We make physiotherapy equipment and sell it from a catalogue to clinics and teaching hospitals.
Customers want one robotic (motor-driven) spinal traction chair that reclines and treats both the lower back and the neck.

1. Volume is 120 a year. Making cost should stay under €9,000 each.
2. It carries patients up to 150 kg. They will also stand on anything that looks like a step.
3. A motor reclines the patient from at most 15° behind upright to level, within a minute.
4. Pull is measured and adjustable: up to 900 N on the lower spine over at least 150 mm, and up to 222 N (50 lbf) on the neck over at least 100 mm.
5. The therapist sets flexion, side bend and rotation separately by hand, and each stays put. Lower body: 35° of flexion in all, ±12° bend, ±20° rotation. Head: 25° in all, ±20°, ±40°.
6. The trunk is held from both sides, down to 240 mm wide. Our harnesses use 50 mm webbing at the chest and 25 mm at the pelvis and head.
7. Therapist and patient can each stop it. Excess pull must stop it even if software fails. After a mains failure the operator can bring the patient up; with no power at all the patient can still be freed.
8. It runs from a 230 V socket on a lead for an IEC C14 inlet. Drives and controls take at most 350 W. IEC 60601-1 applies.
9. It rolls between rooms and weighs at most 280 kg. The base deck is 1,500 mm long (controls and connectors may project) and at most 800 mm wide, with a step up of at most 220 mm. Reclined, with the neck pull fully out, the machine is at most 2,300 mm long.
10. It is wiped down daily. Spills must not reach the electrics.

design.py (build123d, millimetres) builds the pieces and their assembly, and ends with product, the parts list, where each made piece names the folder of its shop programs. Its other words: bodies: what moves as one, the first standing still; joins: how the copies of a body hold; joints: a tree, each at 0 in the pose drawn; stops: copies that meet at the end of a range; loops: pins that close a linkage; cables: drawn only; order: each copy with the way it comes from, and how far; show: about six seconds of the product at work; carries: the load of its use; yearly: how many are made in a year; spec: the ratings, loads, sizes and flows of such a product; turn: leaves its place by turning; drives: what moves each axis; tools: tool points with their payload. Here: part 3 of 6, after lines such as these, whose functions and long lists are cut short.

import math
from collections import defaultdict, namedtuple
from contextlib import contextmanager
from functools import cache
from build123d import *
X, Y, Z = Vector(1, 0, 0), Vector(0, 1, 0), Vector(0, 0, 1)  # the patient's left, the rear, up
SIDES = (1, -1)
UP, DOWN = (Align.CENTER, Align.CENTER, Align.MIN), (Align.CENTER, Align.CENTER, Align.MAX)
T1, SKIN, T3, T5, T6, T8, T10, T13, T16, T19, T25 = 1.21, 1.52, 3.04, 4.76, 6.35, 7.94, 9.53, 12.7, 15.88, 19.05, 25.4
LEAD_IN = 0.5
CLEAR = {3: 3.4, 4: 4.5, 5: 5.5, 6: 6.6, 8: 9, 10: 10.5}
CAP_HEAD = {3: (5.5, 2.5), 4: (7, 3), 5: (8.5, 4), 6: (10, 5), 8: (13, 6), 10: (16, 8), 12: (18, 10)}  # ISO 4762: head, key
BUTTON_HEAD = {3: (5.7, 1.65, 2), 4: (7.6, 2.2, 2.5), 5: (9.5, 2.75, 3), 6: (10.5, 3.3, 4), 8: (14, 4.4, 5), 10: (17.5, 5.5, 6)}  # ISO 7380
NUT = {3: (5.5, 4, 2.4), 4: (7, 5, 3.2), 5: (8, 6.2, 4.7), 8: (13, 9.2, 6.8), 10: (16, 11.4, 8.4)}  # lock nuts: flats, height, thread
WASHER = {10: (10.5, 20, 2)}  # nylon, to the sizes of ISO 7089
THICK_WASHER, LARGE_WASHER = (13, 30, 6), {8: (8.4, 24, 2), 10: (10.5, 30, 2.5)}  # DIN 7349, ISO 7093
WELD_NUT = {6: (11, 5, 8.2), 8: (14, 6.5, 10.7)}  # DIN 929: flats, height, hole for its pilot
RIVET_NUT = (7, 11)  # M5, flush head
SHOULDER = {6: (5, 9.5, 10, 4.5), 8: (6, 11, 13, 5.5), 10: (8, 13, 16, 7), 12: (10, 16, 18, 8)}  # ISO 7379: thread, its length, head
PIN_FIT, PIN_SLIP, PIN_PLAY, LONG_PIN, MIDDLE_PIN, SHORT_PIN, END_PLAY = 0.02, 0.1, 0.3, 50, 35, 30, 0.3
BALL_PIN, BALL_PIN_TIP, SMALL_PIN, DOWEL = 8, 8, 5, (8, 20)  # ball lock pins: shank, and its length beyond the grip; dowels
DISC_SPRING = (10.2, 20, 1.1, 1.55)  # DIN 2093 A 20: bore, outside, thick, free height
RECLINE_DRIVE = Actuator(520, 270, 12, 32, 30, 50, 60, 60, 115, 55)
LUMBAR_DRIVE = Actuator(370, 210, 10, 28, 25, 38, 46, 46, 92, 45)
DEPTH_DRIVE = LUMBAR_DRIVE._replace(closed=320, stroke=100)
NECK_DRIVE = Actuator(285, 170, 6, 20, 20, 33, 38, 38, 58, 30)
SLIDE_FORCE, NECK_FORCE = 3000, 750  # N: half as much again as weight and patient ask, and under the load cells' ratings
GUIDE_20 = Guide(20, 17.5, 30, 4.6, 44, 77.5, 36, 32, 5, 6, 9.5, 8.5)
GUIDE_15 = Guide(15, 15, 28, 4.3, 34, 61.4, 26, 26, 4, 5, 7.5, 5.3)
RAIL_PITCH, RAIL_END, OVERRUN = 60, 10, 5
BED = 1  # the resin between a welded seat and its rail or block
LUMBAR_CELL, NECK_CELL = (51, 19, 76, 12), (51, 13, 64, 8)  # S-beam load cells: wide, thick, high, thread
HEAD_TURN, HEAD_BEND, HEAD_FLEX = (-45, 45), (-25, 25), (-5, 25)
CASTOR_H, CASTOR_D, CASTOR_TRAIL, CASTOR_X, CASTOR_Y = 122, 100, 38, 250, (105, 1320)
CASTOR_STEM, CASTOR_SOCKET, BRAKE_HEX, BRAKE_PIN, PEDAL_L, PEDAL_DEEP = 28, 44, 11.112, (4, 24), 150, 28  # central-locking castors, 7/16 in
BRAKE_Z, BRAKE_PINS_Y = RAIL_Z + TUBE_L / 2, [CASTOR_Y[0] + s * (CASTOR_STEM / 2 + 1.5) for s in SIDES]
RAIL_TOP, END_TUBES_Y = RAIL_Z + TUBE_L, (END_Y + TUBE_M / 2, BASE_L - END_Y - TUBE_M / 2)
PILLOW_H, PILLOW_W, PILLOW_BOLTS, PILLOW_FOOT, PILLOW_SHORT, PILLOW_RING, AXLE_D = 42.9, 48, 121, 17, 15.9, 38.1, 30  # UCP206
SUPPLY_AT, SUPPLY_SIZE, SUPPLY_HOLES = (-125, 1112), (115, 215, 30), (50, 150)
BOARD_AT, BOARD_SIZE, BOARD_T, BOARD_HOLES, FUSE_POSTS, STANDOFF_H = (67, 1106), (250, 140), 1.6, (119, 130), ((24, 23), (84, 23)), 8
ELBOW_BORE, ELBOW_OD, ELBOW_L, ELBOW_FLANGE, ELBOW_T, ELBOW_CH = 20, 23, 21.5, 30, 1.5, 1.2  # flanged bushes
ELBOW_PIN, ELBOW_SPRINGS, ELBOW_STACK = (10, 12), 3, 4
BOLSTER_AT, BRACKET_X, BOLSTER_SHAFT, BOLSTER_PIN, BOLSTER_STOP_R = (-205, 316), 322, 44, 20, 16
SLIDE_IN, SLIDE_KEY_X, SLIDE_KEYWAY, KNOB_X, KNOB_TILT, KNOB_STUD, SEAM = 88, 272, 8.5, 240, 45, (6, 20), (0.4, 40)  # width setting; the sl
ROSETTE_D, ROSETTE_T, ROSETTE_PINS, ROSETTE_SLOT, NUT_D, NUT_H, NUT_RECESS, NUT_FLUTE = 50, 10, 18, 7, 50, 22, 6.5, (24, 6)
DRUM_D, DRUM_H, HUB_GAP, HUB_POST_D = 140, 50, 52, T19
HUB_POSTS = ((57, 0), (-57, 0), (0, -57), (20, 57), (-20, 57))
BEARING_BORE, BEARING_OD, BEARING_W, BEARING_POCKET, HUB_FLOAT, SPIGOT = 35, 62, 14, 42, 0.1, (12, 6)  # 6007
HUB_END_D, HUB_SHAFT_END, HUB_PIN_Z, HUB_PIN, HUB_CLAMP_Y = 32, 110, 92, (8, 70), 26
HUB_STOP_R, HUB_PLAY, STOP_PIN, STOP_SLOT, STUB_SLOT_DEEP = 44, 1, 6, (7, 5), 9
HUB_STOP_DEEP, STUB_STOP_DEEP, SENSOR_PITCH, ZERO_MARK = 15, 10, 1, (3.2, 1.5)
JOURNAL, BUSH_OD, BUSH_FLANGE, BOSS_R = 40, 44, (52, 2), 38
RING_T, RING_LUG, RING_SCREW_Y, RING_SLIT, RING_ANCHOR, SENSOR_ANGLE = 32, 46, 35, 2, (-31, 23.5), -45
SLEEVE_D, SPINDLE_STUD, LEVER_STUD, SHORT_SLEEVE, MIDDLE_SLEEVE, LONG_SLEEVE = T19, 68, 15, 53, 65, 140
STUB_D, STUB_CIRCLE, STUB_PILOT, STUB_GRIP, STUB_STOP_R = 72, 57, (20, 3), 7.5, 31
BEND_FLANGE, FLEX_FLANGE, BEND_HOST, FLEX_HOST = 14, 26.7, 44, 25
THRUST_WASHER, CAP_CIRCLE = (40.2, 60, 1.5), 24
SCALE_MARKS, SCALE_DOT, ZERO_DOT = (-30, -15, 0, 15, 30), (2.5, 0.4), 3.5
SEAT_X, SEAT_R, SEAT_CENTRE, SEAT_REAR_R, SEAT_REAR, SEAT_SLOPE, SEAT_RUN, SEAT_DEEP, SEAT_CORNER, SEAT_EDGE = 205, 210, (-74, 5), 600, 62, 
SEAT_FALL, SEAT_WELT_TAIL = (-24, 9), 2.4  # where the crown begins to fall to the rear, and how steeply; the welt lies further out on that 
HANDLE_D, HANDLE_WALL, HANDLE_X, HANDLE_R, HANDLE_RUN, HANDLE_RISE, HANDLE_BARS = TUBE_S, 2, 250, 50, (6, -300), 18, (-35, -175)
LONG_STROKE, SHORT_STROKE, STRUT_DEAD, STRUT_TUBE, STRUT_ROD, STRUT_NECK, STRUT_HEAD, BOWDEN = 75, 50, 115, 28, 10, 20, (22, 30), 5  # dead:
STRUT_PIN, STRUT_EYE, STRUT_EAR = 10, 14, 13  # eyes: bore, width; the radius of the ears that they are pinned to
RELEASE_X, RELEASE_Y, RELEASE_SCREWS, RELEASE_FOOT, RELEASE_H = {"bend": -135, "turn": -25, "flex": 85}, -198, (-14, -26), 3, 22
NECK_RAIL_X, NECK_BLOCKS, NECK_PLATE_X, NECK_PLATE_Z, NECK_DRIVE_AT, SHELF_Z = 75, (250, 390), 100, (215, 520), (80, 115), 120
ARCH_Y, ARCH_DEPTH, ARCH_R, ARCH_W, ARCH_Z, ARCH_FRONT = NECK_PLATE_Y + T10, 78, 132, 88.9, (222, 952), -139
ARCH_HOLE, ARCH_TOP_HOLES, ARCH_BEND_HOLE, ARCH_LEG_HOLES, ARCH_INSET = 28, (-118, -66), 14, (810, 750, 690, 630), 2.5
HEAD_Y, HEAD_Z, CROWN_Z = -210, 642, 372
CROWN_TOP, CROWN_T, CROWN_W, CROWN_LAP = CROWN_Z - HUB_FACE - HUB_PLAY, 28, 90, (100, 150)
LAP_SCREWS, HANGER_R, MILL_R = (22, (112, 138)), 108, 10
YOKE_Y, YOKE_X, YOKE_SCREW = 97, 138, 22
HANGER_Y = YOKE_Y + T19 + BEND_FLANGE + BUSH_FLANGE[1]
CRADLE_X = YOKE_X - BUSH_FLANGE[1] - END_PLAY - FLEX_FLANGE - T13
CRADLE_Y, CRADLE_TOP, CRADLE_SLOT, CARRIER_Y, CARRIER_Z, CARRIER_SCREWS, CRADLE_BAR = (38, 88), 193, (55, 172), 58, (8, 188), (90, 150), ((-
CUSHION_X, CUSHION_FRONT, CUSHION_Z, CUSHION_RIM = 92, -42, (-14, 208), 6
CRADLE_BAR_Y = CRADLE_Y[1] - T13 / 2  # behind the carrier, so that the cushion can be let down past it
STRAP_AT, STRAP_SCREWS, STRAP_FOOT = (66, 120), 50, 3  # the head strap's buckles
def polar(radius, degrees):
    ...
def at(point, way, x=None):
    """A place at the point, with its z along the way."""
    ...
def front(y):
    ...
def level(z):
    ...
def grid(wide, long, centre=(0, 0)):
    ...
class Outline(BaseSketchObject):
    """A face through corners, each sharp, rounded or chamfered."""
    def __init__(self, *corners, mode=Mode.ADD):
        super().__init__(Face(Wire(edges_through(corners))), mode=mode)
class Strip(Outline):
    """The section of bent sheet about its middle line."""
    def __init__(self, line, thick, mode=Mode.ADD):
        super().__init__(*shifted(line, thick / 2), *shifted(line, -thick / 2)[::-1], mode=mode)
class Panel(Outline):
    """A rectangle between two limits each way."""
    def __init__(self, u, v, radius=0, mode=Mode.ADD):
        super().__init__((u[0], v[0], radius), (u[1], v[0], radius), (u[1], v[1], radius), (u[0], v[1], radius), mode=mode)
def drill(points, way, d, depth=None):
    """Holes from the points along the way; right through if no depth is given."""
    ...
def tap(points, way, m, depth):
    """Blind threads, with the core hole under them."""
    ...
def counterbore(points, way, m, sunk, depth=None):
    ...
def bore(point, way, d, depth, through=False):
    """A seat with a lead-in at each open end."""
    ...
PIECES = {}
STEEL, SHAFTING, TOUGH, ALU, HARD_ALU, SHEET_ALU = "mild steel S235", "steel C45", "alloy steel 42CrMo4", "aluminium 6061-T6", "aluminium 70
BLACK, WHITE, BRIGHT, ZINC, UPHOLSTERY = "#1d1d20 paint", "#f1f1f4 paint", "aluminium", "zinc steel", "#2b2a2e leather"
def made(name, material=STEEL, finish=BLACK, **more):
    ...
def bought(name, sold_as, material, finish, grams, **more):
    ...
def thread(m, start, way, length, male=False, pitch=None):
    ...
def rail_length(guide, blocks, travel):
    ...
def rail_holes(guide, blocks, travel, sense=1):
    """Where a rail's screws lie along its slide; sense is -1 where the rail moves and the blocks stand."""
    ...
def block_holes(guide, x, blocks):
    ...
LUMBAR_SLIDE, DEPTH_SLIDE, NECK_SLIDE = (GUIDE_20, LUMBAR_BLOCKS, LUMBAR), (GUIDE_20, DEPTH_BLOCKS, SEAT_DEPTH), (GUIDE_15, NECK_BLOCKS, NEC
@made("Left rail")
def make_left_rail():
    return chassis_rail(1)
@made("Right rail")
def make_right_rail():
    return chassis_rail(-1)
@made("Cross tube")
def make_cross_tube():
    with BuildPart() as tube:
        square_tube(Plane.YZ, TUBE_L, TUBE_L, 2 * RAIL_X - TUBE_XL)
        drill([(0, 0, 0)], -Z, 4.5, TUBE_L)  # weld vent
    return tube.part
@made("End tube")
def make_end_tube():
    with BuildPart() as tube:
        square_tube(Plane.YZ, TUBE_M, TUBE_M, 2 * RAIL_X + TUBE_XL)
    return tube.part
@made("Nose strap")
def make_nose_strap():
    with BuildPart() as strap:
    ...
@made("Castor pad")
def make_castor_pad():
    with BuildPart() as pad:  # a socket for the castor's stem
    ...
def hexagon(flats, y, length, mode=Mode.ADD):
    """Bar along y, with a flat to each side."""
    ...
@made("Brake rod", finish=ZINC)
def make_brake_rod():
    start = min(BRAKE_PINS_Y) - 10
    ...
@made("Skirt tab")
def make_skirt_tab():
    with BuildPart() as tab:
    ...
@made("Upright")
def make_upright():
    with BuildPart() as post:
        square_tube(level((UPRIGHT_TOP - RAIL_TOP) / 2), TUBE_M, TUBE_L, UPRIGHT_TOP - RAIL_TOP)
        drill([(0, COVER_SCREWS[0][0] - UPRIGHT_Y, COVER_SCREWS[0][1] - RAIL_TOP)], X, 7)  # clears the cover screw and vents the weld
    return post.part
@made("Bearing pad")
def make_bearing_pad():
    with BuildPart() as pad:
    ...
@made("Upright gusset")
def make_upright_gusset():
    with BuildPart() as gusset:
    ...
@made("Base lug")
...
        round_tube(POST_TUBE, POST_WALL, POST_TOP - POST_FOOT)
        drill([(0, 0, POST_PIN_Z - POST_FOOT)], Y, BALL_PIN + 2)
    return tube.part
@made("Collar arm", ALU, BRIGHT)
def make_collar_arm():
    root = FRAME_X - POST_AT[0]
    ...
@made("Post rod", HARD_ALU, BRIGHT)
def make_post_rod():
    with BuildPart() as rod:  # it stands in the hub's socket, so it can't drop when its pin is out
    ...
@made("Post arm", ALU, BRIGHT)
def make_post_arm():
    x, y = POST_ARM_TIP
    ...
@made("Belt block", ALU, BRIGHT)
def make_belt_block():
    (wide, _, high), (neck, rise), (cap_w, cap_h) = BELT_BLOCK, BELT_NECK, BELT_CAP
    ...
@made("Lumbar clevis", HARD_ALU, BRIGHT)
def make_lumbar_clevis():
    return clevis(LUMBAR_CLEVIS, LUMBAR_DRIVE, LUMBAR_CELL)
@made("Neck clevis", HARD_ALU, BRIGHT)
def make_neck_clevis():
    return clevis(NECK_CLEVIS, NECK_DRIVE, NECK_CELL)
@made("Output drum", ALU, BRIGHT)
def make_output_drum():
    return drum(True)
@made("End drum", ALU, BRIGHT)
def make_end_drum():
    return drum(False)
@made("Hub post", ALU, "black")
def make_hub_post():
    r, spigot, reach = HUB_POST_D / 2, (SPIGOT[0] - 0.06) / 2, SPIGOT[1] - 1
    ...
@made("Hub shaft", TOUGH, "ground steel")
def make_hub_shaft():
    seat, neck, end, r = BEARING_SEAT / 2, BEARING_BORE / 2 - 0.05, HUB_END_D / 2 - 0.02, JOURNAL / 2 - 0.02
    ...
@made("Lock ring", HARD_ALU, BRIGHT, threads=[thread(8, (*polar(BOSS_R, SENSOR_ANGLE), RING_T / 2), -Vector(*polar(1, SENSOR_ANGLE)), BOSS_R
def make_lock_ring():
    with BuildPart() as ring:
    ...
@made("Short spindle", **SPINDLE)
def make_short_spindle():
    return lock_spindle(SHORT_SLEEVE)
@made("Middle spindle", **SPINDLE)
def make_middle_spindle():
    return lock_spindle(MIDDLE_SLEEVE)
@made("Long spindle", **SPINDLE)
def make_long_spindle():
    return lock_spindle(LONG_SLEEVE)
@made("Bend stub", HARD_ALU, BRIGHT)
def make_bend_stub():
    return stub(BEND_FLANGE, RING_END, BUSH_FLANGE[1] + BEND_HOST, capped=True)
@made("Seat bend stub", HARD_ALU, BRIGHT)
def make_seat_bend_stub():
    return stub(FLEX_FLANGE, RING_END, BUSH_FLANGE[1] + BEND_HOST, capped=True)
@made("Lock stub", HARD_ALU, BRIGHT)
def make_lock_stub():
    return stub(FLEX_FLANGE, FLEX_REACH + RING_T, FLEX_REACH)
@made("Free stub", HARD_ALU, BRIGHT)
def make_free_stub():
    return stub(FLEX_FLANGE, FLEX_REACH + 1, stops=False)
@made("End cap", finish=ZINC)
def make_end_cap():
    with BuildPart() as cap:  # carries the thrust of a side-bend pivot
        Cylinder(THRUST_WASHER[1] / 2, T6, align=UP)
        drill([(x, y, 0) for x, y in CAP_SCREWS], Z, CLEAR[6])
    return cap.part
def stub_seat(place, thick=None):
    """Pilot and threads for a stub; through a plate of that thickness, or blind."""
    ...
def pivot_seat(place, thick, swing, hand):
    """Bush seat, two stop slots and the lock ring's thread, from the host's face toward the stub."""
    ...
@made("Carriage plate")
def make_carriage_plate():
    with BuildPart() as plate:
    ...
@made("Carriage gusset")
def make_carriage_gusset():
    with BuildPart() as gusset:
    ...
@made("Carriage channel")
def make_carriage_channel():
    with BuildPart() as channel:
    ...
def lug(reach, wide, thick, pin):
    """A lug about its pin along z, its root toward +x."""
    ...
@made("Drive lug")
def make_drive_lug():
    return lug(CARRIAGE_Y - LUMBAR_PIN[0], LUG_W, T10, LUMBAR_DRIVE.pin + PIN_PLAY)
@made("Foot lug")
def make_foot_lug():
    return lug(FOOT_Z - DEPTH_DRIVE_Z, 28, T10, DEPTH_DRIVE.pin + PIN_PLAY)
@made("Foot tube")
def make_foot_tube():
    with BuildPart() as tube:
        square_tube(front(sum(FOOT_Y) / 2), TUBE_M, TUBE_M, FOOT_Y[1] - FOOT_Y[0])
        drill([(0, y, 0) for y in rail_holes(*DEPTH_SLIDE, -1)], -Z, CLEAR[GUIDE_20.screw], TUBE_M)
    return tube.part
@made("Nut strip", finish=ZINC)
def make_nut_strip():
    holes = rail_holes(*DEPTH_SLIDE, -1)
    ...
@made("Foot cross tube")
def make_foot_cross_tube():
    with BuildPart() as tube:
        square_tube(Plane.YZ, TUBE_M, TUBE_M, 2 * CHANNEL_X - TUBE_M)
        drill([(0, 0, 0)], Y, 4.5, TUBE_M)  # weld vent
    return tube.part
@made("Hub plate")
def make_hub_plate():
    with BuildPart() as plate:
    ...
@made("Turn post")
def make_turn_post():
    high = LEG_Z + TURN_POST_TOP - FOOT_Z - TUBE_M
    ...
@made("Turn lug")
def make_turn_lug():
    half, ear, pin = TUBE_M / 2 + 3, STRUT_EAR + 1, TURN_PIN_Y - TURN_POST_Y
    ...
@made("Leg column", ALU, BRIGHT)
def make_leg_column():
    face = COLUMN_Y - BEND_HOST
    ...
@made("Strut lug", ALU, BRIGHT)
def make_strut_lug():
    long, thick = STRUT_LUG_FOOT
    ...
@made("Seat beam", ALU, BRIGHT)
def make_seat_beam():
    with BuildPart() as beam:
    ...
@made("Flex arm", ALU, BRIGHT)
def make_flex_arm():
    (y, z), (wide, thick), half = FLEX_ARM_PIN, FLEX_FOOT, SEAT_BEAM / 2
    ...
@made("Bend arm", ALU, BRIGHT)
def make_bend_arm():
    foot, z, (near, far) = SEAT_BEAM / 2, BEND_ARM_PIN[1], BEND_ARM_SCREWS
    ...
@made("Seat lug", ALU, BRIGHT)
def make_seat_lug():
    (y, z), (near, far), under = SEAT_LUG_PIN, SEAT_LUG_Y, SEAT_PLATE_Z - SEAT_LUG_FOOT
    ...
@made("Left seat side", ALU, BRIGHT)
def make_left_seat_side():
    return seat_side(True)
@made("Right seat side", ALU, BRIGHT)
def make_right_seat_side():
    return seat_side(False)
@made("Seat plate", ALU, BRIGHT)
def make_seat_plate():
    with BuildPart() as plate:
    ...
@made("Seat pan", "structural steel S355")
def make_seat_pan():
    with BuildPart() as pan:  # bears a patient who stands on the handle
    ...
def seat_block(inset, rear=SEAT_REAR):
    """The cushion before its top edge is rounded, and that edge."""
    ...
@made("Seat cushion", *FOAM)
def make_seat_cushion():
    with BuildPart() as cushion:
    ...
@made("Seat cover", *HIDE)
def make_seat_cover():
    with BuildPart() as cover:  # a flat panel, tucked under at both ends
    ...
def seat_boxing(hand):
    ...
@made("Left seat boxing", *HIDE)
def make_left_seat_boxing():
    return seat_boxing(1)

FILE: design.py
@made("Right seat boxing", *HIDE)
def make_right_seat_boxing():
    return seat_boxing(-1)


@bought("Seat welt", *CORD, 11)
def make_seat_welt():
    return cord(Wire(seat_block(welt_inset(SEAT_EDGE), SEAT_REAR + SEAT_WELT_TAIL)[1]))


@made("Handle")
def make_handle():
    start, end = HANDLE_RUN
    with BuildPart() as handle:
        with BuildLine():
            FilletPolyline((HANDLE_X, start), (HANDLE_X, end), (-HANDLE_X, end), (-HANDLE_X, start), radius=HANDLE_R)
        with BuildSketch(Plane((HANDLE_X, start, 0), z_dir=-Y)):
            Circle(HANDLE_D / 2)
            Circle(HANDLE_D / 2 - HANDLE_WALL, mode=Mode.SUBTRACT)
        sweep()
    return handle.part


@made("Handle bar")
def make_handle_bar():
    half = ((SEAT_X + 4, 0, 4), (HANDLE_X - 20, HANDLE_RISE), (HANDLE_X, HANDLE_RISE), (HANDLE_X, -4), (SEAT_X + 15, -28, 20))
    with BuildPart() as bar:
        with BuildSketch(Plane.XZ):
            Outline(*[(s * x, *rest) for s in SIDES for x, *rest in half[::s]])
            with Locations(*[(s * HANDLE_X, HANDLE_RISE) for s in SIDES]):
                Circle(HANDLE_D / 2, mode=Mode.SUBTRACT)
        extrude(amount=T8 / 2, both=True)
    return bar.part


# ---- Head unit

@made("Neck carriage", ALU, BRIGHT)
def make_neck_carriage():
    with BuildPart() as plate:
        with BuildSketch(front(ARCH_Y)):
            Panel((-NECK_PLATE_X, NECK_PLATE_X), NECK_PLATE_Z, 8)
        extrude(amount=T10)
        drill([(x, 0, z) for s in SIDES for x, z in block_holes(GUIDE_15, s * NECK_RAIL_X, NECK_BLOCKS)], Y, CLEAR[4])
    return plate.part


@made("Neck lug", ALU, BRIGHT)
def make_neck_lug():
    return lug(NECK_DRIVE_AT[1] - ARCH_Y, 24, T5, NECK_DRIVE.pin + PIN_PLAY)


def arch_line(out):
    """The line at that distance out from the arch's inner face."""
    return (ARCH_Y + out, ARCH_Z[0]), (ARCH_Y + out, ARCH_Z[1] + out, ARCH_R + out), (ARCH_FRONT, ARCH_Z[1] + out)


ARCH_INSIDE = ARCH_W / 2 - ARCH_INSET - T6


@made("Arch cheek", ALU, BRIGHT)
def make_arch_cheek():
    middle = ARCH_DEPTH / 2
    bend = Vector(ARCH_Y - ARCH_R, ARCH_Z[1] - ARCH_R) + Vector(*polar(ARCH_R + middle, 90 - ARCH_BEND_HOLE))
    with BuildPart() as cheek:  # let in between the bands
        with BuildSketch(Plane.YZ):
            Strip(arch_line(middle), ARCH_DEPTH - 2 * T5)
            with Locations(bend, *[(y, ARCH_Z[1] + middle) for y in ARCH_TOP_HOLES], *[(ARCH_Y + middle, z) for z in ARCH_LEG_HOLES]):
                Circle(ARCH_HOLE / 2, mode=Mode.SUBTRACT)
        extrude(amount=T6 / 2, both=True)
    return cheek.part


def arch_band(out):
    with BuildPart() as band:
        with BuildSketch(Plane.YZ):
            Strip(arch_line(out), T5)
        extrude(amount=ARCH_W / 2, both=True)
    return band.part


@made("Inner band", SHEET_ALU, BRIGHT)
def make_inner_band():
    return arch_band(T5 / 2)


@made("Outer band", SHEET_ALU, BRIGHT)
def make_outer_band():
    return arch_band(ARCH_DEPTH - T5 / 2)


@made("Arch head", ALU, BRIGHT)
def make_arch_head():
    root, gap = ARCH_FRONT - HEAD_Y, HUB_GAP / 2
    low, high = (ARCH_Z[1] + out - HEAD_Z - CROWN_Z for out in (T5, ARCH_DEPTH - T5))
    with BuildPart() as head:
        with BuildSketch(Plane.YZ):
            Outline((root, low), (root + 7, low), (root + 7, high), (root, high), (root, gap), (RING_LUG + 2, gap), (RING_LUG + 2, -gap), (root, -gap))
        extrude(amount=ARCH_INSIDE, both=True)
        drill([(x, y, 0) for x, y in HUB_POSTS[3:]], Z, CLEAR[8])
    return head.part


LAP_HOLES = [(s * LAP_SCREWS[0], y) for s in SIDES for y in LAP_SCREWS[1]]
CROWN_UNDER, CROWN_PIN_Z = CROWN_TOP - CROWN_T, CROWN_Z - HUB_PIN_Z


@made("Crown arm", ALU, "#242427 paint")
def make_crown_arm():
    half = CROWN_W / 2
    with BuildPart() as arm:
        with BuildSketch(level(CROWN_UNDER)):
            Outline(*[(s * x, *rest) for s in SIDES for x, *rest in ((half, -half - 1, -12), (half, 30, 60), (BOSS_R, 80, 60), (BOSS_R, CROWN_LAP[1]))[::s]])
        extrude(amount=CROWN_T)
        with BuildSketch(level(CROWN_TOP)):  # half lap for the hanger
            Panel((-half, half), CROWN_LAP)
        extrude(amount=-CROWN_T / 2, mode=Mode.SUBTRACT)
        bore((0, 0, CROWN_TOP), -Z, HUB_END_D, CROWN_T, True)
        with Locations((0, -half / 2 - 1, CROWN_UNDER)):
            Box(RING_SLIT, half + 2, CROWN_T, align=UP, mode=Mode.SUBTRACT)
        counterbore([(half, -HUB_CLAMP_Y, CROWN_TOP - CROWN_T / 2)], -X, 8, 20, half)
        drill([(0, -HUB_CLAMP_Y, CROWN_TOP - CROWN_T / 2)], -X, 8, half)
        drill([(0, 0, CROWN_PIN_Z)], X, HUB_PIN[0] + PIN_SLIP)
        drill([(0, HUB_STOP_R, CROWN_TOP)], -Z, STOP_PIN - PIN_FIT, HUB_STOP_DEEP)
        counterbore([(x, y, CROWN_UNDER) for x, y in LAP_HOLES], Z, 6, 6.5)
    return arm.part


HEAD_BEND_PIVOT = at((0, YOKE_Y + T19, 0), Y, -X)


@made("Hanger", ALU, "#242427 paint")
def make_hanger():
    lap, rear, low, inner_r = CROWN_TOP - CROWN_T / 2, CROWN_LAP[1] + MILL_R + HANGER_R, CROWN_TOP - 2 * HANGER_R, HANGER_R - CROWN_T
    with BuildPart() as hanger:
        with BuildSketch(Plane.YZ):
            Outline((CROWN_LAP[0], lap), (rear - HANGER_R, lap, MILL_R), (rear - HANGER_R, CROWN_UNDER), (rear - CROWN_T, CROWN_UNDER, inner_r), (rear - CROWN_T, low + CROWN_T, inner_r), (HANGER_Y, low + CROWN_T, 10),
                    (HANGER_Y, low), (rear, low, HANGER_R), (rear, CROWN_TOP, HANGER_R), (CROWN_LAP[0], CROWN_TOP))
        extrude(amount=BOSS_R, both=True)
        with BuildSketch(front(HANGER_Y + BEND_HOST)):
            Outline((-BOSS_R, -BOSS_R, BOSS_R), (BOSS_R, -BOSS_R, BOSS_R), (BOSS_R, low + CROWN_T / 2), (-BOSS_R, low + CROWN_T / 2))
        extrude(amount=BEND_HOST)
        fillet(hanger.edges().filter_by(Axis.X).sort_by_distance((0, HANGER_Y + BEND_HOST, low))[0], MILL_R)
        pivot_seat(HEAD_BEND_PIVOT * Pos(0, 0, BEND_FLANGE + BUSH_FLANGE[1]), BEND_HOST, HEAD_BEND, -1)
        drill([(x, y, CROWN_TOP) for x, y in LAP_HOLES], -Z, 6, CROWN_T / 2)
    return hanger.part


YOKE_SCREWS = [(YOKE_Y + T19 / 2, s * YOKE_SCREW) for s in SIDES]


@made("Yoke bar", ALU, "#242427 paint")
def make_yoke_bar():
    with BuildPart() as bar:
        with Locations((0, YOKE_Y + T19 / 2, 0)):
            Box(2 * YOKE_X, T19, 2 * BOSS_R)
        stub_seat(HEAD_BEND_PIVOT, T19)
        for s in SIDES:
            tap([(s * YOKE_X, y, z) for y, z in YOKE_SCREWS], -s * X, 8, 20)
    return bar.part


@made("Yoke arm", ALU, "#242427 paint")
def make_yoke_arm():
    with BuildPart() as arm:
        with BuildSketch(Plane.YZ):
            Outline((-BOSS_R, -BOSS_R, BOSS_R), (YOKE_Y + T19, -BOSS_R), (YOKE_Y + T19, BOSS_R), (-BOSS_R, BOSS_R, BOSS_R))
        extrude(amount=FLEX_HOST)
        pivot_seat(at((0, 0, 0), X, -Z), FLEX_HOST, HEAD_FLEX, -1)
        counterbore([(FLEX_HOST, y, z) for y, z in YOKE_SCREWS], -X, 8, 8.5)
        drill([(4, -BOSS_R, 0)], Y, *SCALE_DOT)  # index for the stub's dots
    return arm.part


def cradle_side(hand):
    near, far = CRADLE_Y
    with BuildPart() as cheek:
        with BuildSketch(Plane.YZ):
            r = STUB_D / 2
            Outline((-r, -r, r), (far, -r, 22), (far, CRADLE_TOP, 10), (near, CRADLE_TOP, 10), (near, r, 16), (-r, r, r))
            with Locations((CARRIER_Y + T16 / 2, sum(CRADLE_SLOT) / 2)):  # the cushion's height setting
                SlotCenterToCenter(CRADLE_SLOT[1] - CRADLE_SLOT[0], STOP_SLOT[0], rotation=90, mode=Mode.SUBTRACT)
        extrude(amount=T13 / 2, both=True)
        stub_seat(at((hand * T13 / 2, 0, 0), hand * X, -Z), T13)
        drill([(0, CRADLE_BAR_Y, z) for z in CRADLE_BAR[0]], X, CLEAR[6])
    return cheek.part


@made("Left cradle side", ALU, BRIGHT)
def make_left_cradle_side():
    return cradle_side(1)


@made("Right cradle side", ALU, BRIGHT)
def make_right_cradle_side():
    return cradle_side(-1)


@made("Cradle bar", ALU, BRIGHT)
def make_cradle_bar():
    (low, high), margin = CRADLE_BAR
    with BuildPart() as bar:
        with BuildSketch(front(CRADLE_BAR_Y)):
            Panel((-CRADLE_X, CRADLE_X), (low - margin, high + margin))
        extrude(amount=T13 / 2, both=True)
        for s in SIDES:
            tap([(s * CRADLE_X, CRADLE_BAR_Y, z) for z in (low, high)], -s * X, 6, 14)
    return bar.part


STRAP_HOLES = [(s * STRAP_AT[0], STRAP_AT[1] + k * STRAP_SCREWS / 2) for s in SIDES for k in SIDES]


@made("Cushion carrier", ALU, "#242427 paint")
def make_cushion_carrier():
    with BuildPart() as carrier:  # backs the whole cushion
        with BuildSketch(front(CARRIER_Y + T16)):
            Panel((-CRADLE_X, CRADLE_X), CARRIER_Z)
        extrude(amount=T16)
        with BuildSketch(front(CARRIER_Y + T16)):
            Panel((-42, 42), (CARRIER_Z[0] + 15, CARRIER_Z[1] - 15), 15)
        extrude(amount=T16 - 4, mode=Mode.SUBTRACT)
        for s in SIDES:
            tap([(s * CRADLE_X, CARRIER_Y + T16 / 2, z) for z in CARRIER_SCREWS], -s * X, 6, 14)
        tap([(x, CARRIER_Y + T16, z) for x, z in STRAP_HOLES], -Y, 5, 11)
    return carrier.part


def creases(part):
    """The edges at which two faces meet at an angle."""
    sides = [(edge, [face.normal_at(edge @ 0.5) for face in part.faces() if edge in face.edges()]) for edge in part.edges()]
    return [edge for edge, normals in sides if len(normals) == 2 and normals[0].get_angle(normals[1]) > 5]

@made("Head cushion", *SKINNED)
def make_head_cushion():
    low, high = CUSHION_Z
    with BuildPart() as cushion:  # self-skinning polyurethane
        with BuildSketch(front(CARRIER_Y)):
            Outline((-CUSHION_X, low, 50), (CUSHION_X, low, 50), (CUSHION_X, high, 36), (-CUSHION_X, high, 36))
        extrude(amount=CARRIER_Y - CUSHION_FRONT)
        fillet(cushion.edges().group_by(Axis.Y)[0], 14)
        with BuildSketch(Plane.YZ), Locations((CUSHION_FRONT - 52, 108)):  # relief for the ears
            Circle(84)
        extrude(amount=2 * CUSHION_X, both=True, mode=Mode.SUBTRACT)
        with BuildSketch(Plane((0, CUSHION_FRONT - 2, 112), -Y, -X)):  # bowl for the skull
            with BuildLine():
                Polyline((40, -88), (0, -88), (0, 100), (28, 100))
                ThreePointArc((28, 100), (76, 0), (40, -88))
            make_face()
        revolve(axis=Axis((0, CUSHION_FRONT - 2, 0), Z), mode=Mode.SUBTRACT)
        with Locations((0, CUSHION_FRONT - 16, 0)):  # trough for the neck
            Cylinder(56, 160, mode=Mode.SUBTRACT)
        fillet([edge for edge in creases(cushion.part) if edge.center().Y < CARRIER_Y - 1], CUSHION_RIM)
    return cushion.part


# ---- Standard parts

def socket(top, key, depth):
    with BuildSketch(level(top)) as hexagon:
        RegularPolygon(key / 2, 6, major_radius=False)
    extrude(hexagon.sketch, amount=-depth, mode=Mode.SUBTRACT)


@cache
def make_cap_screw(m, length):
    head, key = CAP_HEAD[m]
    with BuildPart() as screw:
        with BuildSketch(Plane.XZ):
            Outline((0, -length), (m / 2, -length, -m / 12), (m / 2, 0), (head / 2, 0), (head / 2, m, -m / 12), (0, m))
        revolve(axis=Axis.Z)
        socket(m, key, 0.55 * m)
    return screw.part


@cache
def make_button_screw(m, length):
    head, high, key = BUTTON_HEAD[m]
    with BuildPart() as screw:
        with BuildSketch(Plane.XZ):
            with BuildLine():
                Polyline((0.62 * key, high), (0, high), (0, -length), (0.42 * m, -length), (m / 2, 0.08 * m - length), (m / 2, 0), (head / 2, 0), (head / 2, 0.15 * high))
                RadiusArc((head / 2, 0.15 * high), (0.62 * key, high), -0.55 * head)
            make_face()
        revolve(axis=Axis.Z)
        socket(high, key, 0.6 * high)
    return screw.part


@cache
def make_set_screw(m, length):
    with BuildPart() as screw:
        with BuildSketch(Plane.XZ):
            Outline((0, -length), (m / 2, -length, -m / 10), (m / 2, 0), (0, 0))
        revolve(axis=Axis.Z)
        socket(0, m / 2, 0.4 * m)
    return screw.part


@cache
def make_shoulder_screw(d, length):
    m, tail, head, high = SHOULDER[d]
    with BuildPart() as screw:
        with BuildSketch(Plane.XZ):
            Outline((0, -length - tail), (m / 2, -length - tail, -m / 12), (m / 2, -length), (d / 2, -length), (d / 2, 0), (head / 2, 0), (head / 2, high, -d / 12), (0, high))
        revolve(axis=Axis.Z)
        socket(high, d / 2, 0.6 * high)
    return screw.part


@cache
def make_lock_nut(m):
    flats, high, steel = NUT[m]
    with BuildPart() as nut:
        with BuildSketch():
            RegularPolygon(flats / 2, 6, major_radius=False)
        extrude(amount=steel)
        Cylinder(0.46 * flats, high, align=UP)
        Hole(m / 2)
    return nut.part


@cache
def make_washer(m):
    return flat_ring(*WASHER[m])


@cache
def make_large_washer(m):
    return flat_ring(*LARGE_WASHER[m])


@bought("Thick washer", "DIN 7349 thick washer for M12, 13 x 30 x 6", "steel", ZINC, 27)
def make_thick_washer():
    return flat_ring(*THICK_WASHER)


def flat_ring(hole, outside, thick):
    with BuildPart() as washer:
        Cylinder(outside / 2, thick, align=UP)
        Hole(hole / 2)
    return washer.part


@cache
def make_dowel(d, length):
    with BuildPart() as pin:
        Cylinder(d / 2, length, align=UP)
        chamfer(pin.edges().filter_by(GeomType.CIRCLE), d / 16)
    return pin.part


@cache
def make_spring_pin(d, length):
    r = (d + PIN_SLIP) / 2
    with BuildPart() as pin:  # as it lies in its hole, its middle at the origin
        Cylinder(r, length)
        chamfer(pin.edges().filter_by(GeomType.CIRCLE), d / 10)
        Cylinder(r - d / 5, length, mode=Mode.SUBTRACT)
        with Locations((0, r, 0)):
            Box(d / 8, d, length, mode=Mode.SUBTRACT)
    return pin.part


@cache
def make_ball_pin(grip):
    with BuildPart() as pin:  # drawn without the two balls that keep it in
        with BuildSketch(Plane.XZ):
            r = BALL_PIN / 2
            Outline((0, -grip - BALL_PIN_TIP), (r, -grip - BALL_PIN_TIP, -1.2), (r, 0), (6, 0), (6, 2.5), (11, 2.5, 1.5), (11, 17.5, 1.5), (4, 17.5), (4, 21.5, 0.6), (0, 21.5))
        revolve(axis=Axis.Z)
    return pin.part


@cache
def make_weld_nut(m):
    flats, high, hole = WELD_NUT[m]
    with BuildPart() as nut:
        with BuildSketch():
            RegularPolygon(flats / 2, 6, major_radius=False)
        extrude(amount=high)
        Cylinder(hole / 2 - 0.15, high / 8, align=DOWN)
        Hole(m / 2)
    return nut.part


def standard(name, size, **more):
    PIECES[name] = {"bought": size, **more}
    return name


def cap(m, length):
    return standard(f"Cap screw M{m}x{length}", f"ISO4762 M{m}x{length}")


def button(m, length):
    return standard(f"Button screw M{m}x{length}", f"ISO7380 M{m}x{length}", finish="bright steel")


def grub(m, length):
    return standard(f"Set screw M{m}x{length}", f"ISO4026 M{m}x{length}")


def lock_nut(m):
    return standard(f"Lock nut M{m}", f"ISO10511 M{m}")


def large_washer(m):
    _, outside, thick = LARGE_WASHER[m]
    return standard(f"Large washer M{m}", f"large washer ISO 7093 M{m}, {outside} x {thick}", material="steel", finish=ZINC, grams=round(0.0054 * outside * outside * thick, 1))


def dowel(d, length, name="Dowel"):
    """Ground to m6, so it is 0.014 to 0.035 tight in its reamed hole."""
    return standard(f"{name} {d}x{length}", f"hardened dowel pin {d} m6 x {length}, steel, ISO 8734", material="hardened steel, 60 HRC", finish="ground steel", grams=round(0.00617 * d * d * length, 1))


def stop_pin(length):
    return dowel(STOP_PIN, length, "Stop pin")


def spring_pin(d, length):
    return standard(f"Spring pin {d}x{length}", f"slotted spring pin ISO 8752 {d} x {length}, heavy duty", material="spring steel", finish="oiled spring steel", grams=round(0.0037 * d * d * length, 1))


def ball_pin(grip):
    return standard(f"Ball lock pin {BALL_PIN}x{grip}", f"ball lock pin {BALL_PIN} x {grip}, round handle, stainless, 28 kN double shear", material="stainless steel 304", finish="stainless steel", grams=round(15 + 0.4 * grip))


def weld_nut(m):
    high = WELD_NUT[m][1]
    return standard(f"Weld nut M{m}", f"DIN 929 hexagon weld nut M{m}, plain", material=STEEL, finish=BLACK, grams=round(0.0065 * m ** 3 + 2), threads=[thread(m, (0, 0, -high / 8), Z, 9 / 8 * high)])


def shoulder_screw(d, length):
    m, tail = SHOULDER[d][:2]
    return standard(f"Shoulder screw {d}x{length}", f"ISO 7379 shoulder screw, {d} h8 x {length}, M{m}, class 12.9", material="alloy steel", finish="blackened steel", grams=round(0.0075 * d * d * (length + 2 * d)), threads=[thread(m, (0, 0, -length), -Z, tail, True)])


standard("Friction washer", "NYLON M10")
standard("Standoff", f"STANDOFF M3x{STANDOFF_H + 2}")
standard("Roller stud", "ROD M10x32")
standard("Cover screw M5x10", "ISO7380 M5x10", finish=WHITE)


@cache
def make_standoff():
    with BuildPart() as post:
        Cylinder(2.1, STANDOFF_H + 2, align=UP)
        Hole(1.5)
    return post.part


@cache
def make_roller_stud():
    with BuildPart() as stud:
        Cylinder(5, 32, align=DOWN)
    return stud.part


@bought("Elbow bush", "flanged plain bush 20 x 23 x 21.5, flange 30, plastic", "filled pa6 with solid lubricant", "dark grey plastic", 3.79)
def make_elbow_bush():
    with BuildPart() as bush:
        with Locations((0, 0, ELBOW_T - ELBOW_L)):
            Cylinder(ELBOW_OD / 2, ELBOW_L, align=(Align.CENTER, Align.CENTER, Align.MIN))
        chamfer(bush.edges().filter_by(GeomType.CIRCLE).sort_by(Axis.Z)[0], ELBOW_CH, ELBOW_CH * math.tan(math.radians(30)), reference=bush.faces().filter_by(GeomType.CYLINDER)[0])
        Cylinder(ELBOW_FLANGE / 2, ELBOW_T, align=(Align.CENTER, Align.CENTER, Align.MIN))
        Cylinder(ELBOW_BORE / 2, 3 * ELBOW_L, mode=Mode.SUBTRACT)
        rims = bush.edges().filter_by(GeomType.CIRCLE)
        chamfer(rims.group_by(Axis.Z)[-1].sort_by(SortBy.RADIUS)[0], 0.3 * ELBOW_T)
        fillet(rims.group_by(Axis.Z)[-1].sort_by(SortBy.RADIUS)[-1], 0.2 * ELBOW_T)
    return bush.part


@bought("Disc spring", "disc spring DIN 2093 A, 20 x 10.2 x 1.1, 1520 N", "spring steel 51CrV4", "phosphated, dark grey", 2)
def make_disc_spring():
    (hole, outside, thick, _), high = DISC_SPRING, ELBOW_STACK / ELBOW_SPRINGS
    with BuildPart() as disc:  # as fitted: 0.22 under its free height, where it presses with 1 kN
        with BuildSketch(Plane.XZ):
            Outline((outside / 2, 0), (outside / 2, thick), (hole / 2, high), (hole / 2, high - thick))
        revolve(axis=Axis.Z)
    return disc.part


NIPPLE = "grease nipple M6, DIN 71412 A, straight, with dust cap"


@bought("Grease nipple", NIPPLE, "zinc steel", ZINC, 3.1, threads=[thread(6, (0, 0, 0), -Z, 5.5, True)])
def make_grease_nipple():
    with BuildPart() as nipple:
        with BuildSketch():
            RegularPolygon(3.5, 6, major_radius=False)
        extrude(amount=3)
        Cylinder(3, 5.5, align=DOWN)
        Cylinder(3, 10.5, align=UP)
        Hole(1.25)
    return nipple.part


@bought("Nipple cap", NIPPLE, "LDPE", "#d8281c plastic", 0.5)
def make_nipple_cap():
    with BuildPart() as cap:
        with BuildSketch(Plane.XZ):
            Outline((3, 3), (5, 3), (5, 12, 2), (0, 12), (0, 10.5), (3, 10.5))
        revolve(axis=Axis.Z)
    return cap.part


@bought("Rivet nut", "knurled blind nut M5 with flush head, for a 7 mm hole, grip 0.5 to 3", "steel", ZINC, 2, threads=[thread(5, (0, 0, -RIVET_NUT[1]), Z, 6)])
def make_rivet_nut():
    with BuildPart() as nut:  # drawn without the bulge that setting raises under the wall
        Cylinder(RIVET_NUT[0] / 2, RIVET_NUT[1], align=DOWN)
        Cylinder(2.7, RIVET_NUT[1] - 6, align=DOWN, mode=Mode.SUBTRACT)
        Hole(2.5)
    return nut.part


@bought("Wood insert", "self-tapping insert for plywood, M6 x 12, hexagon drive", "zinc alloy", "zinc", 1.7, threads=[thread(6, (0, 0, -12), Z, 8), thread(12, (0, 0, 0), -Z, 12, True, -3.5)])
def make_wood_insert():
    with BuildPart() as insert:
        Cylinder(6, 12, align=DOWN)
        Hole(3)
        socket(0, 6.2, 4)
    return insert.part


# ---- Bought units

CASTOR = "central-locking castor with total lock, polyurethane wheel 100 x 32, 122 high, stem 28 with cam for 7/16 inch hexagon, 150 kg"
CASTOR_AXLE, STEM_THREAD = (-CASTOR_TRAIL, 0, CASTOR_D / 2 - CASTOR_H), ((CASTOR_STEM / 2, 0, T16 / 2), -X, 8, CASTOR_STEM / 2)


@bought("Castor stem", CASTOR, "zinc steel", ZINC, 390, threads=[thread(8, *STEM_THREAD[:2], STEM_THREAD[3])])
def make_castor_stem():
    with BuildPart() as stem:  # a third of a right angle on its cam locks both the wheel and the swivel
        Cylinder(CASTOR_STEM / 2, RAIL_TOP - CASTOR_H - 0.5, align=UP)
        chamfer(stem.edges().sort_by(Axis.Z)[-1], LEAD_IN)
        Cylinder(26, 2, align=DOWN)
        Cylinder(6, 11, align=DOWN)
        with Locations((0, 0, -9.7)):
            Cylinder(9, 3, align=DOWN)
        with BuildSketch(Plane.XZ), Locations((0, BRAKE_Z - CASTOR_H)):
            RegularPolygon(BRAKE_HEX / 2 + PIN_SLIP, 6, major_radius=False, rotation=30)
        extrude(amount=CASTOR_STEM, both=True, mode=Mode.SUBTRACT)
        drill(STEM_THREAD[:1], *STEM_THREAD[1:])
    return stem.part


@bought("Castor fork", CASTOR, "zinc steel", ZINC, 330)
def make_castor_fork():
    with BuildPart() as fork:
        with BuildSketch(Plane.XZ):
            Outline((32, -7), (-32, -7), (-54, -86, 12), (-24, -86, 12), (32, -18))
        extrude(amount=23, both=True)
        with Locations((0, 0, -9.5)):
            Box(200, 41, 200, align=DOWN, mode=Mode.SUBTRACT)
        with Locations((0, 0, -2.05)):
            Cylinder(30, 5, align=DOWN)
        drill([(0, 0, 0)], Z, 12.2)
        with Locations(at(CASTOR_AXLE, Y)):
            Cylinder(5, 62)
    return fork.part


@bought("Castor wheel", CASTOR, "polyurethane", "#3a3532 rubber", 198)
def make_castor_wheel():
    with BuildPart() as wheel:
        with BuildSketch(Plane.XZ):
            Outline(*[(r, s * z, *rest) for s in SIDES for r, z, *rest in ((CASTOR_D / 2, 16, 5), (36, 16), (33, 7), (11, 7), (11, 20.3), (5.1, 20.3))[::s]])
        revolve(axis=Axis.Z)
    return wheel.part


@bought("Brake pedal", "rocker pedal for central-locking castors, 150 long, push fit on 7/16 inch hexagon", "PA6-GF30", "black plastic", 85)
def make_brake_pedal():
    half = ((12, -14, 12), (PEDAL_L / 2, 13, 2), (PEDAL_L / 2, 22, 2), (PEDAL_L / 2 - 32, 22, 4), (16, 13, 10))
    with BuildPart() as pedal:
        with BuildSketch(Plane.XZ):
            Outline(*[(s * x, *rest) for s in SIDES for x, *rest in half[::s]])
        extrude(amount=-PEDAL_DEEP)
        hexagon(BRAKE_HEX - 2 * PIN_FIT, 0, PEDAL_DEEP, Mode.SUBTRACT)
    return pedal.part


PILLOW, PILLOW_GRUB = "UCP206 pillow block bearing, bore 30, black", PILLOW_RING - PILLOW_SHORT - 5


@bought("Pillow block", PILLOW, "cast iron", "#202022 paint", 1160)
def make_pillow_block():
    with BuildPart() as housing:
        with BuildSketch(level(-PILLOW_H)):
            RectangleRounded(PILLOW_W, 165, 14)
            with Locations(*[(0, s * PILLOW_BOLTS / 2) for s in SIDES]):
                SlotOverall(21, 17, rotation=90, mode=Mode.SUBTRACT)
        extrude(amount=PILLOW_FOOT)
        with BuildSketch(Plane.YZ):
            Outline((-46, -35), (46, -35), (38, 41, 39), (-38, 41, 39))
        extrude(amount=14, both=True)
        drill([(0, 0, 0)], X, 39.8)
    return housing.part


@bought("Pillow ring", PILLOW, "bearing steel 100Cr6", "bright steel", 140, threads=[thread(6, (0, 19.85, PILLOW_GRUB), -Y, 4.85)])
def make_pillow_ring():
    with BuildPart() as ring:
        with Locations((0, 0, -PILLOW_SHORT)):
            Cylinder(19.85, PILLOW_RING, align=UP)
        drill([(0, 0, 0)], Z, AXLE_D)
        drill([(0, 0, PILLOW_GRUB)], Y, 6, 30)
    return ring.part


def drive_housing(a):
    low, top, nut = a.lug / 2 + 4, a.closed - a.rod / 2 - a.pin / 2 - 8, 12
    with BuildPart() as housing:
        with BuildSketch(level(low)), Locations((-a.offset / 2, 0)):
            SlotCenterToCenter(a.offset, a.motor + 6)
        extrude(amount=a.gear)
        with Locations((-a.offset, 0, low + a.gear)):
            Cylinder(a.motor / 2 - 2, a.can, align=UP)
        fillet(housing.edges().group_by(Axis.Z)[0] + housing.edges().group_by(Axis.Z)[-1], 2.5)
        with BuildSketch(Plane.XZ):
            Outline((-a.lug / 2, low), (-a.lug / 2, -a.lug / 2, a.lug / 2), (a.lug / 2, -a.lug / 2, a.lug / 2), (a.lug / 2, low))
        extrude(amount=a.lug / 2, both=True)
        with Locations((0, 0, top)):
            Cylinder(a.tube / 2, top - low - a.gear, align=DOWN)
            Cylinder(a.tube / 2 + 1.5, 14, align=DOWN)  # end cap with the wiper
        with Locations((-0.9 * a.offset, 0, low)):
            Cylinder(5, 10, align=DOWN)  # cable gland
        with BuildSketch(level(low + a.gear + a.can)), Locations((-a.offset, 0)):  # the motor shaft's socket winds it without power
            RegularPolygon(3, 6, major_radius=False)
        extrude(amount=-8, mode=Mode.SUBTRACT)
        drill([(0, 0, 0)], Y, a.pin + 0.2)
        drill([(0, 0, low + a.gear)], Z, a.rod + 0.3, a.closed)
        drill([(0, 0, low + a.gear)], Z, a.rod + 6.3, a.stroke + nut)  # the nut's travel
    return housing.part


def drive_rod(a):
    low, end = a.lug / 2 + 4 + a.gear, a.closed + a.rod / 2
    with BuildPart() as rod:
        with BuildSketch(Plane.XZ):
            Outline((0, low), (a.rod / 2 + 3, low), (a.rod / 2 + 3, low + 12), (a.rod / 2, low + 12), (a.rod / 2, end, -2), (0, end))
        revolve(axis=Axis.Z)
        drill([(0, 0, a.closed)], Y, a.pin + 0.2)
    return rod.part


CASE, ROD = ("aluminium and zinc", "#dededf paint"), ("stainless steel", "chrome")
UNIT = "electric linear actuator 24 V {} A, {} N, {} mm/s, stroke {}, self-locking, with end switches, {}6 mm socket for winding by hand"
RECLINE_UNIT = UNIT.format(7.5, 10000, 5, RECLINE_DRIVE.stroke, "")
LUMBAR_UNIT, DEPTH_UNIT = (UNIT.format(2.5, SLIDE_FORCE, 5, drive.stroke, "10k potentiometer, ") for drive in (LUMBAR_DRIVE, DEPTH_DRIVE))
NECK_UNIT = UNIT.format(1, NECK_FORCE, 6, NECK_DRIVE.stroke, "10k potentiometer, ")


@bought("Recline actuator", RECLINE_UNIT, *CASE, 3462)
def make_recline_actuator():
    return drive_housing(RECLINE_DRIVE)


@bought("Recline rod", RECLINE_UNIT, *ROD, 1588)
def make_recline_rod():
    return drive_rod(RECLINE_DRIVE)


@bought("Lumbar actuator", LUMBAR_UNIT, *CASE, 1416)
def make_lumbar_actuator():
    return drive_housing(LUMBAR_DRIVE)


@bought("Lumbar rod", LUMBAR_UNIT, *ROD, 564)
def make_lumbar_rod():
    return drive_rod(LUMBAR_DRIVE)


@bought("Depth actuator", DEPTH_UNIT, *CASE, 1416)
def make_depth_actuator():
    return drive_housing(DEPTH_DRIVE)


@bought("Depth rod", DEPTH_UNIT, *ROD, 500)
def make_depth_rod():
    return drive_rod(DEPTH_DRIVE)


@bought("Neck actuator", NECK_UNIT, *CASE, 847)
def make_neck_actuator():
    return drive_housing(NECK_DRIVE)


@bought("Neck rod", NECK_UNIT, *ROD, 375)
def make_neck_rod():
    return drive_rod(NECK_DRIVE)


def rail_section(g, play):
    wide, waist, h = g.rail / 2 + play, 0.37 * g.rail + play, g.rail_h
    return [(s * u, v) for s in SIDES for u, v in ((wide, -play), (wide, 0.45 * h), (waist, 0.58 * h), (waist, 0.68 * h), (wide, 0.8 * h), (wide, h + play))[::s]]


def guide_rail(g, blocks, travel):
    holes = rail_holes(g, blocks, travel)
    with BuildPart() as rail:
        with BuildSketch(Plane.YZ):
            Outline(*rail_section(g, 0))
        extrude(amount=rail_length(g, blocks, travel) / 2, both=True)
        with Locations((0, 0, g.rail_h)), GridLocations(RAIL_PITCH, 1, len(holes), 1):
            CounterBoreHole(CLEAR[g.screw] / 2, g.head / 2, g.sunk)
    return rail.part


def guide_block(g):
    with BuildPart() as block:
        with Locations((0, 0, g.gap)):
            Box(0.65 * g.long, g.wide, g.high - g.gap, align=UP)
            Box(g.long, g.wide - 1, g.high - g.gap - 1, align=UP)  # end caps and seals
        with BuildSketch(Plane.YZ):
            Outline(*rail_section(g, 0.1))
        extrude(amount=g.long, both=True, mode=Mode.SUBTRACT)
        drill([(x, y, g.high) for x, y in grid(g.along, g.across)], -Z, g.screw, g.deep)
    return block.part


def block_threads(g):
    return [thread(g.screw, (x, y, g.high), -Z, g.deep) for x, y in grid(g.along, g.across)]


GROUND = ("bearing steel", "ground steel")


def rail_sold(g, blocks, travel):
    length = rail_length(g, blocks, travel)
    return f"profile rail {g.rail}, {length} long", *GROUND, round(length * {20: 2.21, 15: 1.45}[g.rail])


@bought("Lumbar rail", *rail_sold(*LUMBAR_SLIDE))
def make_lumbar_rail():
    return guide_rail(*LUMBAR_SLIDE)


@bought("Depth rail", *rail_sold(*DEPTH_SLIDE))
def make_depth_rail():
    return guide_rail(*DEPTH_SLIDE)


@bought("Neck rail", *rail_sold(*NECK_SLIDE))
def make_neck_rail():
    return guide_rail(*NECK_SLIDE)


@bought("Guide block 20", "profile rail carriage 20, standard, sealed, self-aligning, 17.8 kN", *GROUND, 300, threads=block_threads(GUIDE_20))
def make_guide_block_20():
    return guide_block(GUIDE_20)


@bought("Guide block 15", "profile rail carriage 15, standard, sealed, self-aligning, 11.4 kN", *GROUND, 180, threads=block_threads(GUIDE_15))
def make_guide_block_15():
    return guide_block(GUIDE_15)


# A ground setting jig holds each pair of rails, and each set of blocks, true while the resin takes up the weldment's errors; the screws are tightened once it has cured
RESIN = ("steel-filled epoxy bedding resin, poured", "epoxy resin", "dark grey plastic")


def bed(g, long, wide, holes):
    with BuildPart() as layer:
        Box(long, wide, BED, align=UP)
        drill([(x, y, 0) for x, y in holes], Z, CLEAR[g.screw])
    return layer.part


def rail_bed(g, blocks, travel):
    holes = rail_holes(g, blocks, travel)
    return bed(g, rail_length(g, blocks, travel), g.rail, [(along - sum(holes) / len(holes), 0) for along in holes])


def block_bed(g):
    return bed(g, 0.65 * g.long, g.wide, grid(g.along, g.across))


@bought("Lumbar rail bed", *RESIN, 14)
def make_lumbar_rail_bed():
    return rail_bed(*LUMBAR_SLIDE)


@bought("Depth rail bed", *RESIN, 11)
def make_depth_rail_bed():
    return rail_bed(*DEPTH_SLIDE)


@bought("Neck rail bed", *RESIN, 9)
def make_neck_rail_bed():
    return rail_bed(*NECK_SLIDE)


@bought("Block bed 20", *RESIN, 3.4)
def make_block_bed_20():
    return block_bed(GUIDE_20)


@bought("Block bed 15", *RESIN, 2.1)
def make_block_bed_15():
    return block_bed(GUIDE_15)

def load_cell(wide, thick, high, m):
    with BuildPart() as cell:
        with BuildSketch(Plane.XZ):
            Panel((-wide / 2, wide / 2), (0, high))
            for s in SIDES:
                with Locations((s * 12, high / 2 + s * (high / 2 - 19))):
                    SlotOverall(wide, 4, mode=Mode.SUBTRACT)
        extrude(amount=thick / 2, both=True)
        drill([(0, 0, 0)], Z, m, 16)
        drill([(0, 0, high)], -Z, m, 16)
    return cell.part


def cell_threads(size):
    return [thread(size[3], (0, 0, 0), Z, 16), thread(size[3], (0, 0, size[2]), -Z, 16)]


@bought("Lumbar load cell", "S-beam load cell 5 kN, two separate bridges of 2 mV/V, M12", "stainless steel", "bright steel", 520, threads=cell_threads(LUMBAR_CELL))
def make_lumbar_load_cell():
    return load_cell(*LUMBAR_CELL)


@bought("Neck load cell", "S-beam load cell 1 kN, two separate bridges of 2 mV/V, M8", "stainless steel", "bright steel", 290, threads=cell_threads(NECK_CELL))
def make_neck_load_cell():
    return load_cell(*NECK_CELL)


BEARING, BEARING_LAND, RACEWAY = "deep groove ball bearing 6007-2RS, 35 x 62 x 14, 10.2 kN static", 22, (20.3, 4.4)  # its floor, and its width


@bought("Bearing outer ring", BEARING, "bearing steel 100Cr6", "ground steel", 105)
def make_bearing_outer_ring():
    ball = (BEARING_W - RACEWAY[1]) / 2 + 0.02
    half = ((BEARING_OD / 2, 0, 1), (27, 0), (27, 0.4), (BEARING_LAND + 0.05, 0.4), (BEARING_LAND + 0.05, ball), (RACEWAY[0] + 0.02, ball))
    with BuildPart() as ring:  # with the balls and both seals
        with BuildSketch(Plane.XZ):
            Outline(*[(r, s * (BEARING_W / 2 - z), *rest) for s in SIDES for r, z, *rest in half[::s]])
        revolve(axis=Axis.Z)
    return ring.part


@bought("Bearing inner ring", BEARING, "bearing steel 100Cr6", "ground steel", 55)
def make_bearing_inner_ring():
    with BuildPart() as ring:
        with BuildSketch(Plane.XZ):
            Outline((BEARING_BORE / 2, -BEARING_W / 2, 1), (BEARING_LAND, -BEARING_W / 2), (BEARING_LAND, BEARING_W / 2), (BEARING_BORE / 2, BEARING_W / 2, 1))
            Panel((RACEWAY[0], BEARING_LAND), (-RACEWAY[1] / 2, RACEWAY[1] / 2), mode=Mode.SUBTRACT)
        revolve(axis=Axis.Z)
    return ring.part


@bought("Thrust washer", "thrust washer 40 x 60 x 1.5, steel-backed PTFE", "steel", "bronze", 17)
def make_thrust_washer():
    return flat_ring(*THRUST_WASHER)


ROSETTES = "pair of serrated locking plates 50 x 20, 60 teeth, hardened sintered steel"  # 6 degree steps; the teeth are left out


@bought("Fixed rosette", ROSETTES, "sintered steel", "bright steel", 112)
def make_fixed_rosette():
    with BuildPart() as plate:
        add(flat_ring(BOLSTER_PIN + PIN_SLIP, ROSETTE_D, ROSETTE_T))
        drill([(s * ROSETTE_PINS, 0, 0) for s in SIDES], Z, SMALL_PIN + PIN_SLIP, ROSETTE_T - 2)
    return plate.part


@bought("Keyed rosette", ROSETTES, "sintered steel", "bright steel", 107)
def make_keyed_rosette():
    with BuildPart() as plate:  # it slides out of the teeth on the shaft's cross pin, and turns with the shaft and its nut
        add(flat_ring(BOLSTER_PIN + PIN_SLIP, ROSETTE_D, ROSETTE_T))
        with Locations((0, 0, ROSETTE_T)):
            Box(ROSETTE_D, SMALL_PIN + PIN_SLIP, ROSETTE_SLOT, align=DOWN, mode=Mode.SUBTRACT)
    return plate.part


def bush(length):
    flange_d, flange = BUSH_FLANGE
    with BuildPart() as body:
        with BuildSketch(Plane.XZ):
            Outline((JOURNAL / 2 + 0.02, -flange, -LEAD_IN), (flange_d / 2, -flange), (flange_d / 2, 0), (BUSH_OD / 2, 0), (BUSH_OD / 2, length - flange, -LEAD_IN), (JOURNAL / 2 + 0.02, length - flange))
        revolve(axis=Axis.Z)
    return body.part


@bought("Short bush", "flanged plain bush 40 x 44 x 26, flange 52, steel-backed PTFE", "steel", "bronze", 55)
def make_short_bush():
    return bush(26)


@bought("Long bush", "flanged plain bush 40 x 44 x 40, flange 52, steel-backed PTFE", "steel", "bronze", 85)
def make_long_bush():
    return bush(40)


@bought("Lock lever", "adjustable tension lever M10 x 15 with ball knob, 110 long", "steel", "black paint", 170, threads=[thread(10, (0, 0, 0), -Z, LEVER_STUD, True)])
def make_lock_lever():
    with BuildPart() as lever:
        with BuildSketch(Plane.XZ):
            Outline((0, -LEVER_STUD), (5, -LEVER_STUD, -1), (5, 0), (11, 0), (12, 22), (12, 42, 7), (0, 42))
        revolve(axis=Axis.Z)
        with Locations(Pos(0, 0, 30) * Rot(0, 68, 0)):
            Cylinder(4.5, 100, align=UP)
        with Locations(Pos(0, 0, 30) * Rot(0, 68, 0) * Pos(0, 0, 104)):
            Sphere(13)
    return lever.part


@bought("Ball handle", "gear lever handle M8 x 10, 85 long, with ball knob 22", "stainless steel", "#55565a plastic", 45, threads=[thread(8, (0, 0, 0), -Z, 10, True)])
def make_ball_handle():
    with BuildPart() as handle:
        with Locations((0, 0, -10)):
            Cylinder(4, 70, align=UP)
        with Locations((0, 0, 66)):
            Sphere(11)
    return handle.part


@bought("Star knob", "star knob 32 with stud M6 x 20, brass tip", "PA6-GF30", "black plastic", 16, threads=[thread(KNOB_STUD[0], (0, 0, 0), -Z, KNOB_STUD[1], True)])
def make_star_knob():
    with BuildPart() as knob:
        with BuildSketch(level(8)):
            Circle(16)
            with PolarLocations(18.5, 7):
                Circle(5, mode=Mode.SUBTRACT)
        extrude(amount=10)
        Cylinder(7, 8, align=UP)
        Cylinder(KNOB_STUD[0] / 2, KNOB_STUD[1], align=DOWN)
    return knob.part


@bought("Zero sensor", "ball plunger switch M8 x 1, 30 long, 24 V 20 mA, closed with its ball out, with lock nut", "stainless steel", "bright steel", 14, threads=[thread(8, (0, 0, 0), -Z, 17, True, SENSOR_PITCH)])
def make_zero_sensor():
    with BuildPart() as sensor:  # its ball finds the journal's dimple within 1 degree; drawn pushed in
        with BuildSketch():
            RegularPolygon(6.5, 6, major_radius=False)
        extrude(amount=4)
        with Locations((0, 0, -17)):
            Cylinder(4, 30, align=UP)
        with Locations((0, 0, JOURNAL / 2 - BOSS_R + 2)):
            Sphere(2)
    return sensor.part


# Oil locks them rigidly in both directions until a Bowden cable opens the valve in the rod
STRUT = "rigid lockable gas spring 10/28 with eyes, stroke {}, 200 N, damped, self-locking, holds 10 kN both ways, with Bowden release head"
LONG_STRUT, SHORT_STRUT, BOWDEN_SOCKET = STRUT.format(LONG_STROKE), STRUT.format(SHORT_STROKE), (0, 20, STRUT_NECK + STRUT_HEAD[1] / 2)


def strut_eye():
    with BuildSketch(Plane.XZ) as eye:
        Outline((-11, -11, 11), (11, -11, 11), (11, 8, 6), (7, STRUT_NECK), (-7, STRUT_NECK), (-11, 8, 6))
        Circle((STRUT_PIN + PIN_SLIP) / 2, mode=Mode.SUBTRACT)
    extrude(eye.sketch, amount=STRUT_EYE / 2, both=True)


def strut_tube(stroke):
    r, bore_r, end = STRUT_TUBE / 2, STRUT_ROD / 2 + 0.1, stroke + STRUT_DEAD - STRUT_NECK - STRUT_HEAD[1] - 5
    with BuildPart() as tube:
        with BuildSketch(Plane.XZ):
            Outline((0, STRUT_NECK), (r, STRUT_NECK, 3), (r, end, 2), (bore_r, end), (bore_r, STRUT_NECK + 10), (0, STRUT_NECK + 10))
        revolve(axis=Axis.Z)
        strut_eye()
    return tube.part


def strut_rod(stroke):
    r, top, end = STRUT_HEAD[0] / 2, STRUT_NECK + STRUT_HEAD[1], stroke + STRUT_DEAD - STRUT_NECK - 12
    with BuildPart() as rod:
        with BuildSketch(Plane.XZ):
            Outline((0, STRUT_NECK), (r, STRUT_NECK, -1), (r, top, -1), (STRUT_ROD / 2, top), (STRUT_ROD / 2, end), (0, end))
        revolve(axis=Axis.Z)
        with Locations(at(BOWDEN_SOCKET, -Y)):
            Cylinder(4.5, BOWDEN_SOCKET[1], align=UP)
        strut_eye()
    return rod.part


@bought("Long strut", LONG_STRUT, "steel", "black paint", 290)
def make_long_strut():
    return strut_tube(LONG_STROKE)


@bought("Long strut rod", LONG_STRUT, "steel C35", "chrome", 170)
def make_long_strut_rod():
    return strut_rod(LONG_STROKE)


@bought("Short strut", SHORT_STRUT, "steel", "black paint", 240)
def make_short_strut():
    return strut_tube(SHORT_STROKE)


@bought("Short strut rod", SHORT_STRUT, "steel C35", "chrome", 155)
def make_short_strut_rod():
    return strut_rod(SHORT_STROKE)


@bought("Release lever", "release lever for locking gas springs, spring return, for one or two Bowden cables", "PA6-GF30", "black plastic", 35)
def make_release_lever():
    with BuildPart() as lever:
        with BuildSketch():
            Panel((RELEASE_SCREWS[1] - 7, 12), (-11, 11), 4)
        extrude(amount=RELEASE_FOOT)
        with BuildSketch(Plane.XZ):
            Outline((-8, 0), (12, 0), (12, RELEASE_H - 6), (68, RELEASE_H + 2, 2), (68, RELEASE_H + 7, 2), (12, RELEASE_H), (-8, RELEASE_H, 3))
        extrude(amount=9, both=True)
        drill([(x, 0, 0) for x in RELEASE_SCREWS], Z, CLEAR[5])
    return lever.part


@bought("Power supply", "enclosed medical power supply 100-240 V in, 24 V 350 W out, with mains-good contact and terminal cover", "aluminium", BRIGHT, 760, threads=[thread(4, (x, y, 0), Z, 5) for x, y in grid(*SUPPLY_HOLES)])
def make_power_supply():
    with BuildPart() as supply:
        Box(*SUPPLY_SIZE, align=UP)
        with Locations((0, SUPPLY_SIZE[1] / 2, 16)):  # terminal step
            Box(SUPPLY_SIZE[0] - 10, 30, 20, align=UP, mode=Mode.SUBTRACT)
        drill([(x, y, 0) for x, y in grid(*SUPPLY_HOLES)], Z, 4, 5)
    return supply.part
